We build robot gripper heads for a large electronics manufacturer, which reopens our prices every year. The heads pick bare circuit boards and small housings, about ten picks a minute over two shifts. They need a bellows vacuum suction cup that settles on uneven or slanted work, holds it steady and costs less than the one we buy now.

The faces are smooth to slightly rough. They must not be marked by silicone or harmed by static, so charge has to drain through the cup to our metal fitting. The air carries some oil mist.

Our fitting stays as it is. Under a flat shoulder it has a stem 5.5 mm across and 3.4 mm long, then a barb 7 mm across. Its air bore is 3 mm. Line staff change worn cups by hand, without tools.

The maker moulds small technical parts. One operator tends three machines, so handwork is limited to 20 seconds a cup. The tooling budget is €60,000.

| Need | Target or limit |
|---|---|
| Payload at -60 kPa, with threefold margin | 0.44 kg |
| Straight pull at -90 kPa | 17 N |
| Sideways force at -90 kPa | 12 N |
| Height differences taken up | at least 7.5 mm |
| Slant of the work | at least 10° each way |
| Free height below the shoulder | at most 21 mm |
| Room across, pressed flat | at most 30 mm |
| Mass | at most 3.5 g |
| Resistance, work to fitting | 10⁴ to 10⁹ ohm |
| Temperature | 10 to 50 °C |
| Volume | 20,000 a year |
| Unit cost, tooling included | at most €2.00 |

---

**What the cup has to carry**

The payload sets the first load: 0.44 kg × 9.81 × 3 = 13 N at -60 kPa. At -90 kPa the cup must hold 17 N straight and 12 N sideways. The 17 N needs 17 / 0.09 = 189 mm² of vacuum area, a circle of only 15.5 mm. A soft lip never seals exactly where I want it, though, and sideways grip comes from friction, so I want about twice that area.

The room across is 30 mm, and a conical lip spreads as it flattens. I choose a 26 mm lip with its upper face at 28°. Laid flat along its slope it reaches about 27.3 mm. If the vacuum gets out to 22 mm, it acts on 380 mm² and presses with 34 N at -90 kPa. The 12 N sideways then needs a friction coefficient of 0.35.

**How many folds**

The fitting takes 5 mm of neck. Closed flat, the cup is that neck, the flanks between it and the lip, about 1.1 mm of lip, and 0.4 mm for whatever keeps the lip off the fold above. With 1 mm flanks, one fold closes to 7.5 mm from a free height of 13.5 mm. That is 6 mm of stroke, which is too little. Three folds at a 5.5 mm pitch stand 24.5 mm high, which is too tall. Two stand 19 mm high and fit.

With two folds the stiff rims meet before the flanks are flat. Lip, spacer, two rims of 1.4 mm and the 6.05 mm above the upper rim add up to 10.35 mm. That leaves about 8.6 mm, and I rate the stroke at 8.5 mm.

A thicker wall would hold its shape better. At 2 mm, however, the three flanks add 3 mm to the closed height and leave at most 6.5 mm of stroke. Thickened inward, they also add 2π × 6.9 mm × 14 mm² × 1.15 g/cm³, about 0.7 g, and bring the cup from some 2.7 g to 3.4 g, nearly the whole mass limit. I draw 1 mm for now and stiffen only where it pays. Each crest gets a round bead of 0.7 mm radius, 23 mm across, as a hoop that keeps the fold round under vacuum. The top flank slopes at 33° outside and 21° inside, so it thickens toward the neck and steadies the cup on the barb.

The waists are the hinges, so they are rounded to at least 0.5 mm outside and 0.8 mm inside.

**One compound or two**

The folds want a firm material and the lip a soft one. I estimate that the straight pull at -90 kPa is about 18 N with a 60 Shore A bellows, but only 13 N at 55. A whole cup soft enough for rough faces would therefore collapse, and a whole cup in 60 Shore A would leak on them. I use 60 Shore A for the bellows and 30 Shore A for the lip.

Both are semi-conductive two-part polyurethanes that cure in the mould, since usual TPU, the nearest standard grade, is too hard for the lip. Silicone is out because of its marks, and 10 to 50 °C doesn't call for its heat resistance. Polyurethane also stands wear and oil. The charge drains through lip, bond and bellows to the fitting.

**The joint between them**

A plain butt joint at the lower waist has a ring of 15.9 mm outside and 12.9 mm inside, or 67 mm², right in the hinge. Instead the bellows runs on inside the lip as a skirt, out to 19 mm, under 0.55 mm of the soft compound. This lap is about 3.9 mm long and has some 204 mm², so 17 N gives an average of 0.08 MPa against 0.25 MPa for the butt joint. The firm skirt takes the stretch of the waist, and the inner edge of the bond lies out on the flank, which hardly bends.

**Getting the vacuum to the edge**

A soft lip pressed flat may seal close to the waist. At the waist's 12.9 mm bore that leaves 130 mm² × 0.09 = 11.7 N, short of 17 N. So the underside gets eight radial grooves and two ring grooves, 0.6 mm wide and 0.2 mm deep. They end at 22 mm, and a smooth band 2 mm wide seals outside them.

On top of the lip, eight domes 0.4 mm high stand between the radial grooves, on a 21.5 mm circle. The lower bead lands on them, so the lip doesn't cling to the fold.

**Holding on to the fitting**

The top face meets the shoulder. A 6 mm entry, 1.1 mm deep, leads to a short cone that centres the barb. The throat is 4.8 mm across. The 5.5 mm stem stretches it by 15%, and that is the seal, with no ring or clamp to buy.

Below the throat is a pocket 7.5 mm across with a square ledge at its top, 2.8 mm under the top face. The stem is 3.4 mm long, so the barb runs 0.6 mm past the ledge and the throat can spring back behind it. The barb then overlaps the stretched throat by 0.75 mm all round.

At -90 kPa the neck hangs on the barb with 17 N less the vacuum's lift on the stem, 0.09 × 24 = 2 N, so 15 N. I estimate that the cup comes off at 26 N dry and 19 N wet. Air leaves through the stem; its 3 mm bore is the narrowest place in the main air path. The cup has no cable or hose of its own.

**Moulding undercuts**

At 20,000 a year, steel injection moulds are worth having. Two side jaws form the outside folds. A collapsible core for the inside would have to shrink from 18.6 mm at the lower crest to less than 12.9 mm at the waists. It would also leave joint lines and strain the tooling budget. I use a rigid mandrel and blow the warm cup off it, which stretches the waists by 18.6 / 12.9, about 45%. That is another reason for rounding them.

Lips moulded apart and glued on would need cleaning, glue and alignment, which is more than 20 seconds of handwork. The €2.00 aim settles it: the lip is moulded onto the bellows while that still sits on its mandrel, so one core serves both shots and the cup is stripped once. The bellows is gated on the thick neck. The lip's mould parts at the top of its 0.7 mm upright edge, so no flash lies on the sealing face.

The order is bellows, lip, blowing off, trimming, then a check of edge, bond and folds. In service a worn cup is pulled off and a new one pushed on dry.

**Check against the brief**

- **Payload, 13 N at -60 kPa:** to be tested; I expect about 16 N.
- **Straight pull, 17 N:** missed at the soft end of the compound's tolerance, where I expect 13 N. At 60 Shore A I expect about 18 N, so the compound must be bought with 60 as its minimum. Even 18 N is an estimate only 6% above the limit, so this is to be tested. If it falls short, the wall must grow: at 1.2 mm the flat flanks close to 10.1 mm, still under the rims' 10.35 mm.
- **Sideways, 12 N:** to be tested on real, oily boards against the 0.35 needed.
- **Height take-up:** met by geometry, 8.5 mm against at least 7.5 mm. Vacuum alone may not close the sealed but unloaded cup at -60 kPa: 195 mm² at the folds' mean bore × 0.06 = 11.7 N, against an estimated 11 N at 60 Shore A, and harder batches or a thicker wall need more. If the measured force is too high, the robot must press the cup down. With the full payload it closes less.
- **Slant:** to be tested. 10° moves the lip's edge 2.3 mm up or down, well inside the stroke; I expect 15°.
- **Free height:** met, 19 mm of at most 21 mm.
- **Room across:** met, about 27.3 mm pressed flat, of 30 mm.
- **Mass:** to be weighed. The first estimate is 2.2 g, but the walls point nearer 2.7 g; both are under 3.5 g.
- **Resistance, temperature and fatigue at ten picks a minute:** to be tested.
- **Fitting and tool-free change:** the sizes fit; push-on force is to be tested, about 25 N dry. With a soft batch and a wet stem, pull-off may fall to the 15 N load. Cups are fitted dry, but oil mist can still wet the stem. This too calls for 60 Shore A as the minimum, which leaves the estimated 19 N wet, to be tested.
- **Volume:** one cup every 6 minutes, at 250 eight-hour shifts a year; whether one set of steel moulds cures both shots in that time is to be tested.
- **Handwork:** to be timed; blowing off, trimming and inspection remain.
- **Unit cost and tooling:** not costed. Paid off in one year, the full budget adds €60,000 / 20,000 = €3.00 a cup, over the €2.00 limit. The moulds must cost less or be spread over more years; the buyer must name the years and the present cup's price. The single core, the moulded bond and the neck without insert or clamp help to keep both costs down.

One supply risk remains: 30 Shore A is soft even for a two-part polyurethane. The supplier must show that a semi-conductive grade exists and fills the 0.7 mm edge.

design.py (build123d, millimetres) builds the pieces and their assembly, and ends with product, the parts list, where each made piece names the folder of its shop programs. Its other words: bodies: what moves as one, the first standing still; joins: how the copies of a body hold; joints: a tree, each at 0 in the pose drawn; order: each copy with the way it comes from, and how far; show: about six seconds of the product at work; stands: false if it is held, hung or bolted down; mounted: what a wall, door or bench holds; flexes: a piece that bends as the hinge; part_of: the larger machine; in_place: wound, tied or threaded where it sits; carries: the load of its use; yearly: how many are made in a year; spec: the ratings, loads, sizes and flows of such a product; turn: leaves its place by turning; tools: tool points with their payload.

FILE: design.py
"""Bellows suction cup, 26 mm, in two polyurethanes: a 60 Shore A bellows with a 30 Shore A lip moulded onto it."""

from math import cos, radians, sin, tan

from build123d import *


# Neck
HEIGHT = 19
NECK_D = 15
SHOULDER_R = 2
TOP_FLANK_ANGLE = 33

# Bore, for the push-in fittings of 20 to 30 mm cups. Their stem is taken as 5.5 across and 3.4 long, and its barb as 7
# across: the barb runs 0.6 past the ledge, so that the throat springs back behind it even when dry
ENTRY_D = 6
ENTRY_DEPTH = 1.1
ENTRY_R = 0.4
LEAD_IN = 1  # a cone that centres the barb and lets it through at 25 N; its lower end
LEAD_IN_R = 1
THROAT_D = 4.8  # seals on the stem, which stretches it by 12 to 17%
THROAT_LENGTH = 0.7
POCKET_D = 7.5  # the barb catches under its ledge
POCKET_R = 0.5
NECK_DEPTH = 5  # from the top face to the chamber's ceiling

# Folds
FOLDS = 2
PITCH = 5.5
CREST_D = 23
BEAD_R = 0.7  # the hoop that keeps each crest round under vacuum
BEAD_BLEND_R = 0.3
FLANK_D = 20.8  # where the flanks meet the bead
FLANK_ANGLE = 36
WAIST_R = 0.5
WALL = 1  # keeps the opened folds round under the rated pull
CREST_INNER_R = 0.5
WAIST_INNER_R = 0.8
TOP_INNER_ANGLE = 21  # the top flank thickens toward the neck, and steadies it on the barb
CEILING_R = 2

# Lip
LIP_D = 26
LIP_HEIGHT = 4  # on the outside, the two compounds meet here, in the lower waist
LIP_EDGE = 0.7
LIP_ANGLE = 28
LIP_LAND = 0.3  # the level ring that first seals on the work
LIP_UNDER_ANGLE = 23  # the wall grows to 1.2 at the root
DOMES = 8
DOME_CIRCLE_D = 21.5
DOME_D = 1.5
DOME_HEIGHT = 0.4

# Lap: the bellows runs on inside the lip as a skirt. The skirt takes the stretch of the lower waist,
# the bond there is pressed shut, and its inner edge lies out on the flank, which hardly bends.
SKIRT_D = 19
COVER = 0.55  # of the lip over the skirt
SKIRT_ROOT_R = 0.3

# Grooves in the underside lead the vacuum under the flattened lip, out to its smooth sealing band
GROOVES = 8  # radial, between the domes
GROOVE_WIDTH = 0.6
GROOVE_DEPTH = 0.2
SEAL_D = 22  # a ring groove ends here, and the sealing band begins; the skirt ends in a second ring groove
RUN_OUT_D = 15.5  # from here inward the radial grooves follow the skirt's heel and run out
RUN_OUT_ANGLE = 40

BELLOWS_SHORE_A = 60
LIP_SHORE_A = 30

# Ratings
STROKE = 8.5  # takes 11 N; full vacuum presses the closed folds a little further
TILT = 15  # an estimate
VACUUM_BAR = -0.9
HOLD_NEWTONS = 17  # along the axis, at full vacuum
SHEAR_NEWTONS = 12  # sideways, at full vacuum
AIR_BORE = 3  # of the fitting's stem
GRAMS = 2.2  # an estimate for the bare cup
PAYLOAD_KG = 0.44  # a third of the 13 N that it holds at -60 kPa


def slope(angle):
    return tan(radians(angle))


CREST_Z = [LIP_HEIGHT + (k + 0.5) * PITCH for k in range(FOLDS)]
WAIST_Z = [LIP_HEIGHT + k * PITCH for k in range(FOLDS)]
CEILING_Z = HEIGHT - NECK_DEPTH
THROAT_Z = HEIGHT - ENTRY_DEPTH - LEAD_IN
LEDGE_Z = THROAT_Z - THROAT_LENGTH

# Radii at which the flanks would meet if they weren't rounded
SINE = sin(radians(FLANK_ANGLE))
CREST_CORNER = FLANK_D / 2 + BEAD_R / slope(FLANK_ANGLE)
WAIST_CORNER = CREST_CORNER - PITCH / 2 / slope(FLANK_ANGLE)
CREST_INNER_CORNER = CREST_CORNER - WALL / SINE
WAIST_INNER_CORNER = WAIST_CORNER - WALL / SINE

# Radii of a rounded waist, outside and inside
WAIST_OUTER = WAIST_CORNER + WAIST_R * (1 / SINE - 1)
WAIST_INNER = WAIST_INNER_CORNER + WAIST_INNER_R * (1 / SINE - 1)


def corners(sketch, *points):
    """The sketch's vertices at these (radius, height) points."""
    return [sketch.vertices().sort_by_distance((r, z, 0))[0] for r, z in points]


def lip_height_at(radius):
    """Height of the lip's upper cone."""
    return LIP_EDGE + (LIP_D / 2 - radius) * slope(LIP_ANGLE)


def underside_height_at(radius):
    """Height of the lip's lower cone."""
    return (LIP_D / 2 - LIP_LAND - radius) * slope(LIP_UNDER_ANGLE)


def groove_height_at(radius):
    """Height of the cone on which the floors of all grooves lie."""
    return underside_height_at(radius) + GROOVE_DEPTH


def bell_outline(waist, rim, rim_z, angle):
    """Half section of a solid bell: it leaves the lower waist upright, and blends into a cone that ends at the rim."""
    corner_z = rim_z + (rim - waist) * slope(angle)
    blend_r = (LIP_HEIGHT - corner_z) / slope((90 - angle) / 2)
    foot = [(rim, 0)] if rim_z else []
    with BuildSketch() as outline:
        with BuildLine():
            blend = JernArc((waist, LIP_HEIGHT), (0, -1), blend_r, 90 - angle)
            Polyline(blend @ 1, (rim, rim_z), *foot, (0, 0), (0, LIP_HEIGHT), blend @ 0)
        make_face()
    return outline.sketch


def bellows_outline():
    """Half section of the outside: neck, top flank, the folds with their beads, and the skirt under the lower waist."""
    below = (CREST_CORNER, LIP_HEIGHT - PITCH / 2)
    waists = [(WAIST_CORNER, z) for z in WAIST_Z]
    creases = [(FLANK_D / 2, z + side * BEAD_R) for z in CREST_Z for side in (-1, 1)]
    shoulder = (NECK_D / 2, creases[-1][1] + (FLANK_D - NECK_D) / 2 * slope(TOP_FLANK_ANGLE))
    folds = sorted(waists + creases, key=lambda point: point[1])
    skirt_root = (WAIST_OUTER - COVER, LIP_HEIGHT)
    skirt_end_z = lip_height_at(SKIRT_D / 2) - COVER / cos(radians(LIP_ANGLE))
    skirt = bell_outline(skirt_root[0], SKIRT_D / 2, skirt_end_z, LIP_ANGLE)
    with BuildSketch() as outline:
        Polygon((0, below[1]), below, *folds, shoulder, (NECK_D / 2, HEIGHT), (0, HEIGHT), align=None)
        with Locations(*[(CREST_D / 2, z) for z in CREST_Z]):
            SlotOverall(CREST_D / 2 - WAIST_OUTER, 2 * BEAD_R, align=(Align.MAX, Align.CENTER))
        fillet(corners(outline, *waists), WAIST_R)
        fillet(corners(outline, *creases), BEAD_BLEND_R)
        fillet(corners(outline, shoulder), SHOULDER_R)
        split(bisect_by=Plane.XZ.offset(-LIP_HEIGHT), keep=Keep.BOTTOM)
        add(skirt)
        fillet(corners(outline, skirt_root), SKIRT_ROOT_R)
    return outline.sketch


def lip_outline():
    """Half section of the lip's outside."""
    return bell_outline(WAIST_OUTER, LIP_D / 2, LIP_EDGE, LIP_ANGLE)


def chamber_outline():
    """Half section of the room inside the folds and under the lip."""
    below = (CREST_INNER_CORNER, LIP_HEIGHT - PITCH / 2)
    waists = [(WAIST_INNER_CORNER, z) for z in WAIST_Z]
    crests = [(CREST_INNER_CORNER, z) for z in CREST_Z]
    ceiling = (CREST_INNER_CORNER - (CEILING_Z - CREST_Z[-1]) / slope(TOP_INNER_ANGLE), CEILING_Z)
    folds = sorted(waists + crests, key=lambda point: point[1])
    underside = bell_outline(WAIST_INNER, LIP_D / 2 - LIP_LAND, 0, LIP_UNDER_ANGLE)
    with BuildSketch() as outline:
        Polygon((0, below[1]), below, *folds, ceiling, (0, CEILING_Z), align=None)
        fillet(corners(outline, *waists), WAIST_INNER_R)
        fillet(corners(outline, *crests), CREST_INNER_R)
        fillet(corners(outline, ceiling), CEILING_R)
        split(bisect_by=Plane.XZ.offset(-LIP_HEIGHT), keep=Keep.BOTTOM)
        add(underside)
    return outline.sketch


def bore_outline():
    """Half section of the neck's bore: entry, lead-in, throat and the barb's pocket."""
    entry_foot = (ENTRY_D / 2, HEIGHT - ENTRY_DEPTH)
    throat_top = (THROAT_D / 2, THROAT_Z)
    pocket_roof = (POCKET_D / 2, LEDGE_Z)
    with BuildSketch() as outline:
        Polygon((0, CEILING_Z), (POCKET_D / 2, CEILING_Z), pocket_roof, (THROAT_D / 2, LEDGE_Z),
                throat_top, entry_foot, (ENTRY_D / 2, HEIGHT), (0, HEIGHT), align=None)
        fillet(corners(outline, entry_foot), ENTRY_R)
        fillet(corners(outline, throat_top), LEAD_IN_R)
        fillet(corners(outline, pocket_roof), POCKET_R)
    return outline.sketch


def grooves():
    """The room of the radial grooves and the two ring grooves, from the plane of the lip's edge up to their floors."""
    knee = (RUN_OUT_D / 2, groove_height_at(RUN_OUT_D / 2))
    top = (knee[0] - (LIP_HEIGHT - knee[1]) / slope(RUN_OUT_ANGLE), LIP_HEIGHT)
    rings = [(SEAL_D - GROOVE_WIDTH) / 2, SKIRT_D / 2]
    with BuildPart() as room:
        with BuildSketch():
            for radius in rings:
                Circle(radius + GROOVE_WIDTH / 2)
                Circle(radius - GROOVE_WIDTH / 2, mode=Mode.SUBTRACT)
            with PolarLocations(0, GROOVES):
                Rectangle(rings[0], GROOVE_WIDTH, align=(Align.MIN, Align.CENTER))
        extrude(amount=LIP_HEIGHT)
        with BuildSketch(Plane.XZ):
            Polygon((0, 0), (LIP_D / 2, 0), (LIP_D / 2, groove_height_at(LIP_D / 2)), knee, top, (0, LIP_HEIGHT), align=None)
        revolve(axis=Axis.Z, mode=Mode.INTERSECT)
    return room.part


def make_bellows():
    outside, chamber, bore, channels = bellows_outline(), chamber_outline(), bore_outline(), grooves()
    with BuildPart() as bellows:
        with BuildSketch(Plane.XZ):
            add(outside)
            add(chamber, mode=Mode.SUBTRACT)
            add(bore, mode=Mode.SUBTRACT)
        revolve(axis=Axis.Z)
        add(channels, mode=Mode.SUBTRACT)
    return bellows.part


def make_lip():
    outside, bellows, chamber, channels = lip_outline(), bellows_outline(), chamber_outline(), grooves()
    ball_r = (DOME_D**2 / 4 + DOME_HEIGHT**2) / (2 * DOME_HEIGHT)
    on_cone = Location((DOME_CIRCLE_D / 2, 0, lip_height_at(DOME_CIRCLE_D / 2)), (0, LIP_ANGLE, 0))
    with BuildPart() as lip:
        with BuildSketch(Plane.XZ):
            add(outside)
            add(bellows, mode=Mode.SUBTRACT)
            add(chamber, mode=Mode.SUBTRACT)
        revolve(axis=Axis.Z)
        add(channels, mode=Mode.SUBTRACT)
        # The domes keep the lip from clinging to the fold above it
        with PolarLocations(0, DOMES, start_angle=180 / DOMES):
            with Locations(on_cone * Pos(0, 0, DOME_HEIGHT - ball_r)):
                Sphere(ball_r, arc_size1=15, align=None)
    return lip.part


if __name__ == "__main__":
    assembly = Compound(children=[
        Location() * make_bellows(),  # Bellows-1
        Location() * make_lip(),  # Suction lip-1
    ])

# The cup is sold bare. The fitting in its neck, the hose, the ejector and the valves belong to the robot,
# so it has no drive and no cable: vacuum closes the folds, and their own springiness opens them.
# Static charge drains from the work through lip, bond and bellows to the fitting.
product = {
    "name": "Bellows vacuum suction cup, 26 mm",
    "yearly": 20000,  # an estimate
    "pieces": {
        "Bellows": {"folder": "bellows", "material": "TPU", "finish": "#1c1c1c plastic"},  # the harder compound
        "Suction lip": {"folder": "lip", "material": "TPU", "finish": "#909090 plastic"},  # the softer compound
    },
    # In use the fitting holds the neck and the lip moves; the same motion is told here from the lip
    "bodies": {"lip": ["Suction lip-1"], "neck": ["Bellows-1"]},
    "joins": [["Suction lip-1", "Bellows-1", "overmould"]],
    "joints": [{"name": "folds", "type": "turn-slide", "on": "lip", "moves": "neck", "flexes": "Bellows-1",
                "at": [0, 0, WAIST_Z[0]], "axis": [0, 0, -1], "about": [0, 1, 0],
                "range": {"slide": [0, STROKE], "turn": [-TILT, TILT]}}],
    "tools": [{"on": "Suction lip-1", "at": [0, 0, 0], "payload_kg": PAYLOAD_KG}],
    "carries": [{"on": ["Suction lip-1"], "newtons": HOLD_NEWTONS}],
    "order": [{"put": ["Bellows-1"]}, {"put": ["Suction lip-1"], "in_place": "poured"}],
    "show": [
        {"move": {"folds.turn": TILT}, "seconds": 0.8},  # it lands on slanted work
        {"move": {"folds.turn": -TILT}, "seconds": 1.2},
        {"move": {"folds.turn": 0}, "seconds": 0.8},
        {"move": {"folds.slide": STROKE / FOLDS}, "seconds": 1.2},
        {"move": {"folds.slide": STROKE / FOLDS}, "seconds": 0.8},  # it holds
        {"move": {"folds.slide": 0}, "seconds": 1.2},  # vented: the bellows springs back
    ],
    "stands": False,  # in use it hangs on the fitting's barb
    "mounted": ["Bellows-1"],
    "part_of": "robot vacuum gripper",
    "spec": {
        "size": [LIP_D, LIP_D, HEIGHT],
        "grams": GRAMS,
        "celsius": [10, 50],
        "flows": [{"of": "air", "bar": VACUUM_BAR, "in": [0, 0, LIP_EDGE], "out": [0, 0, HEIGHT - ENTRY_DEPTH / 2], "bore": AIR_BORE}],
        "loads": [{"on": "Suction lip-1", "newtons": SHEAR_NEWTONS, "way": [1, 0, 0], "at": [LIP_D / 2, 0, 0]}],
    },
}
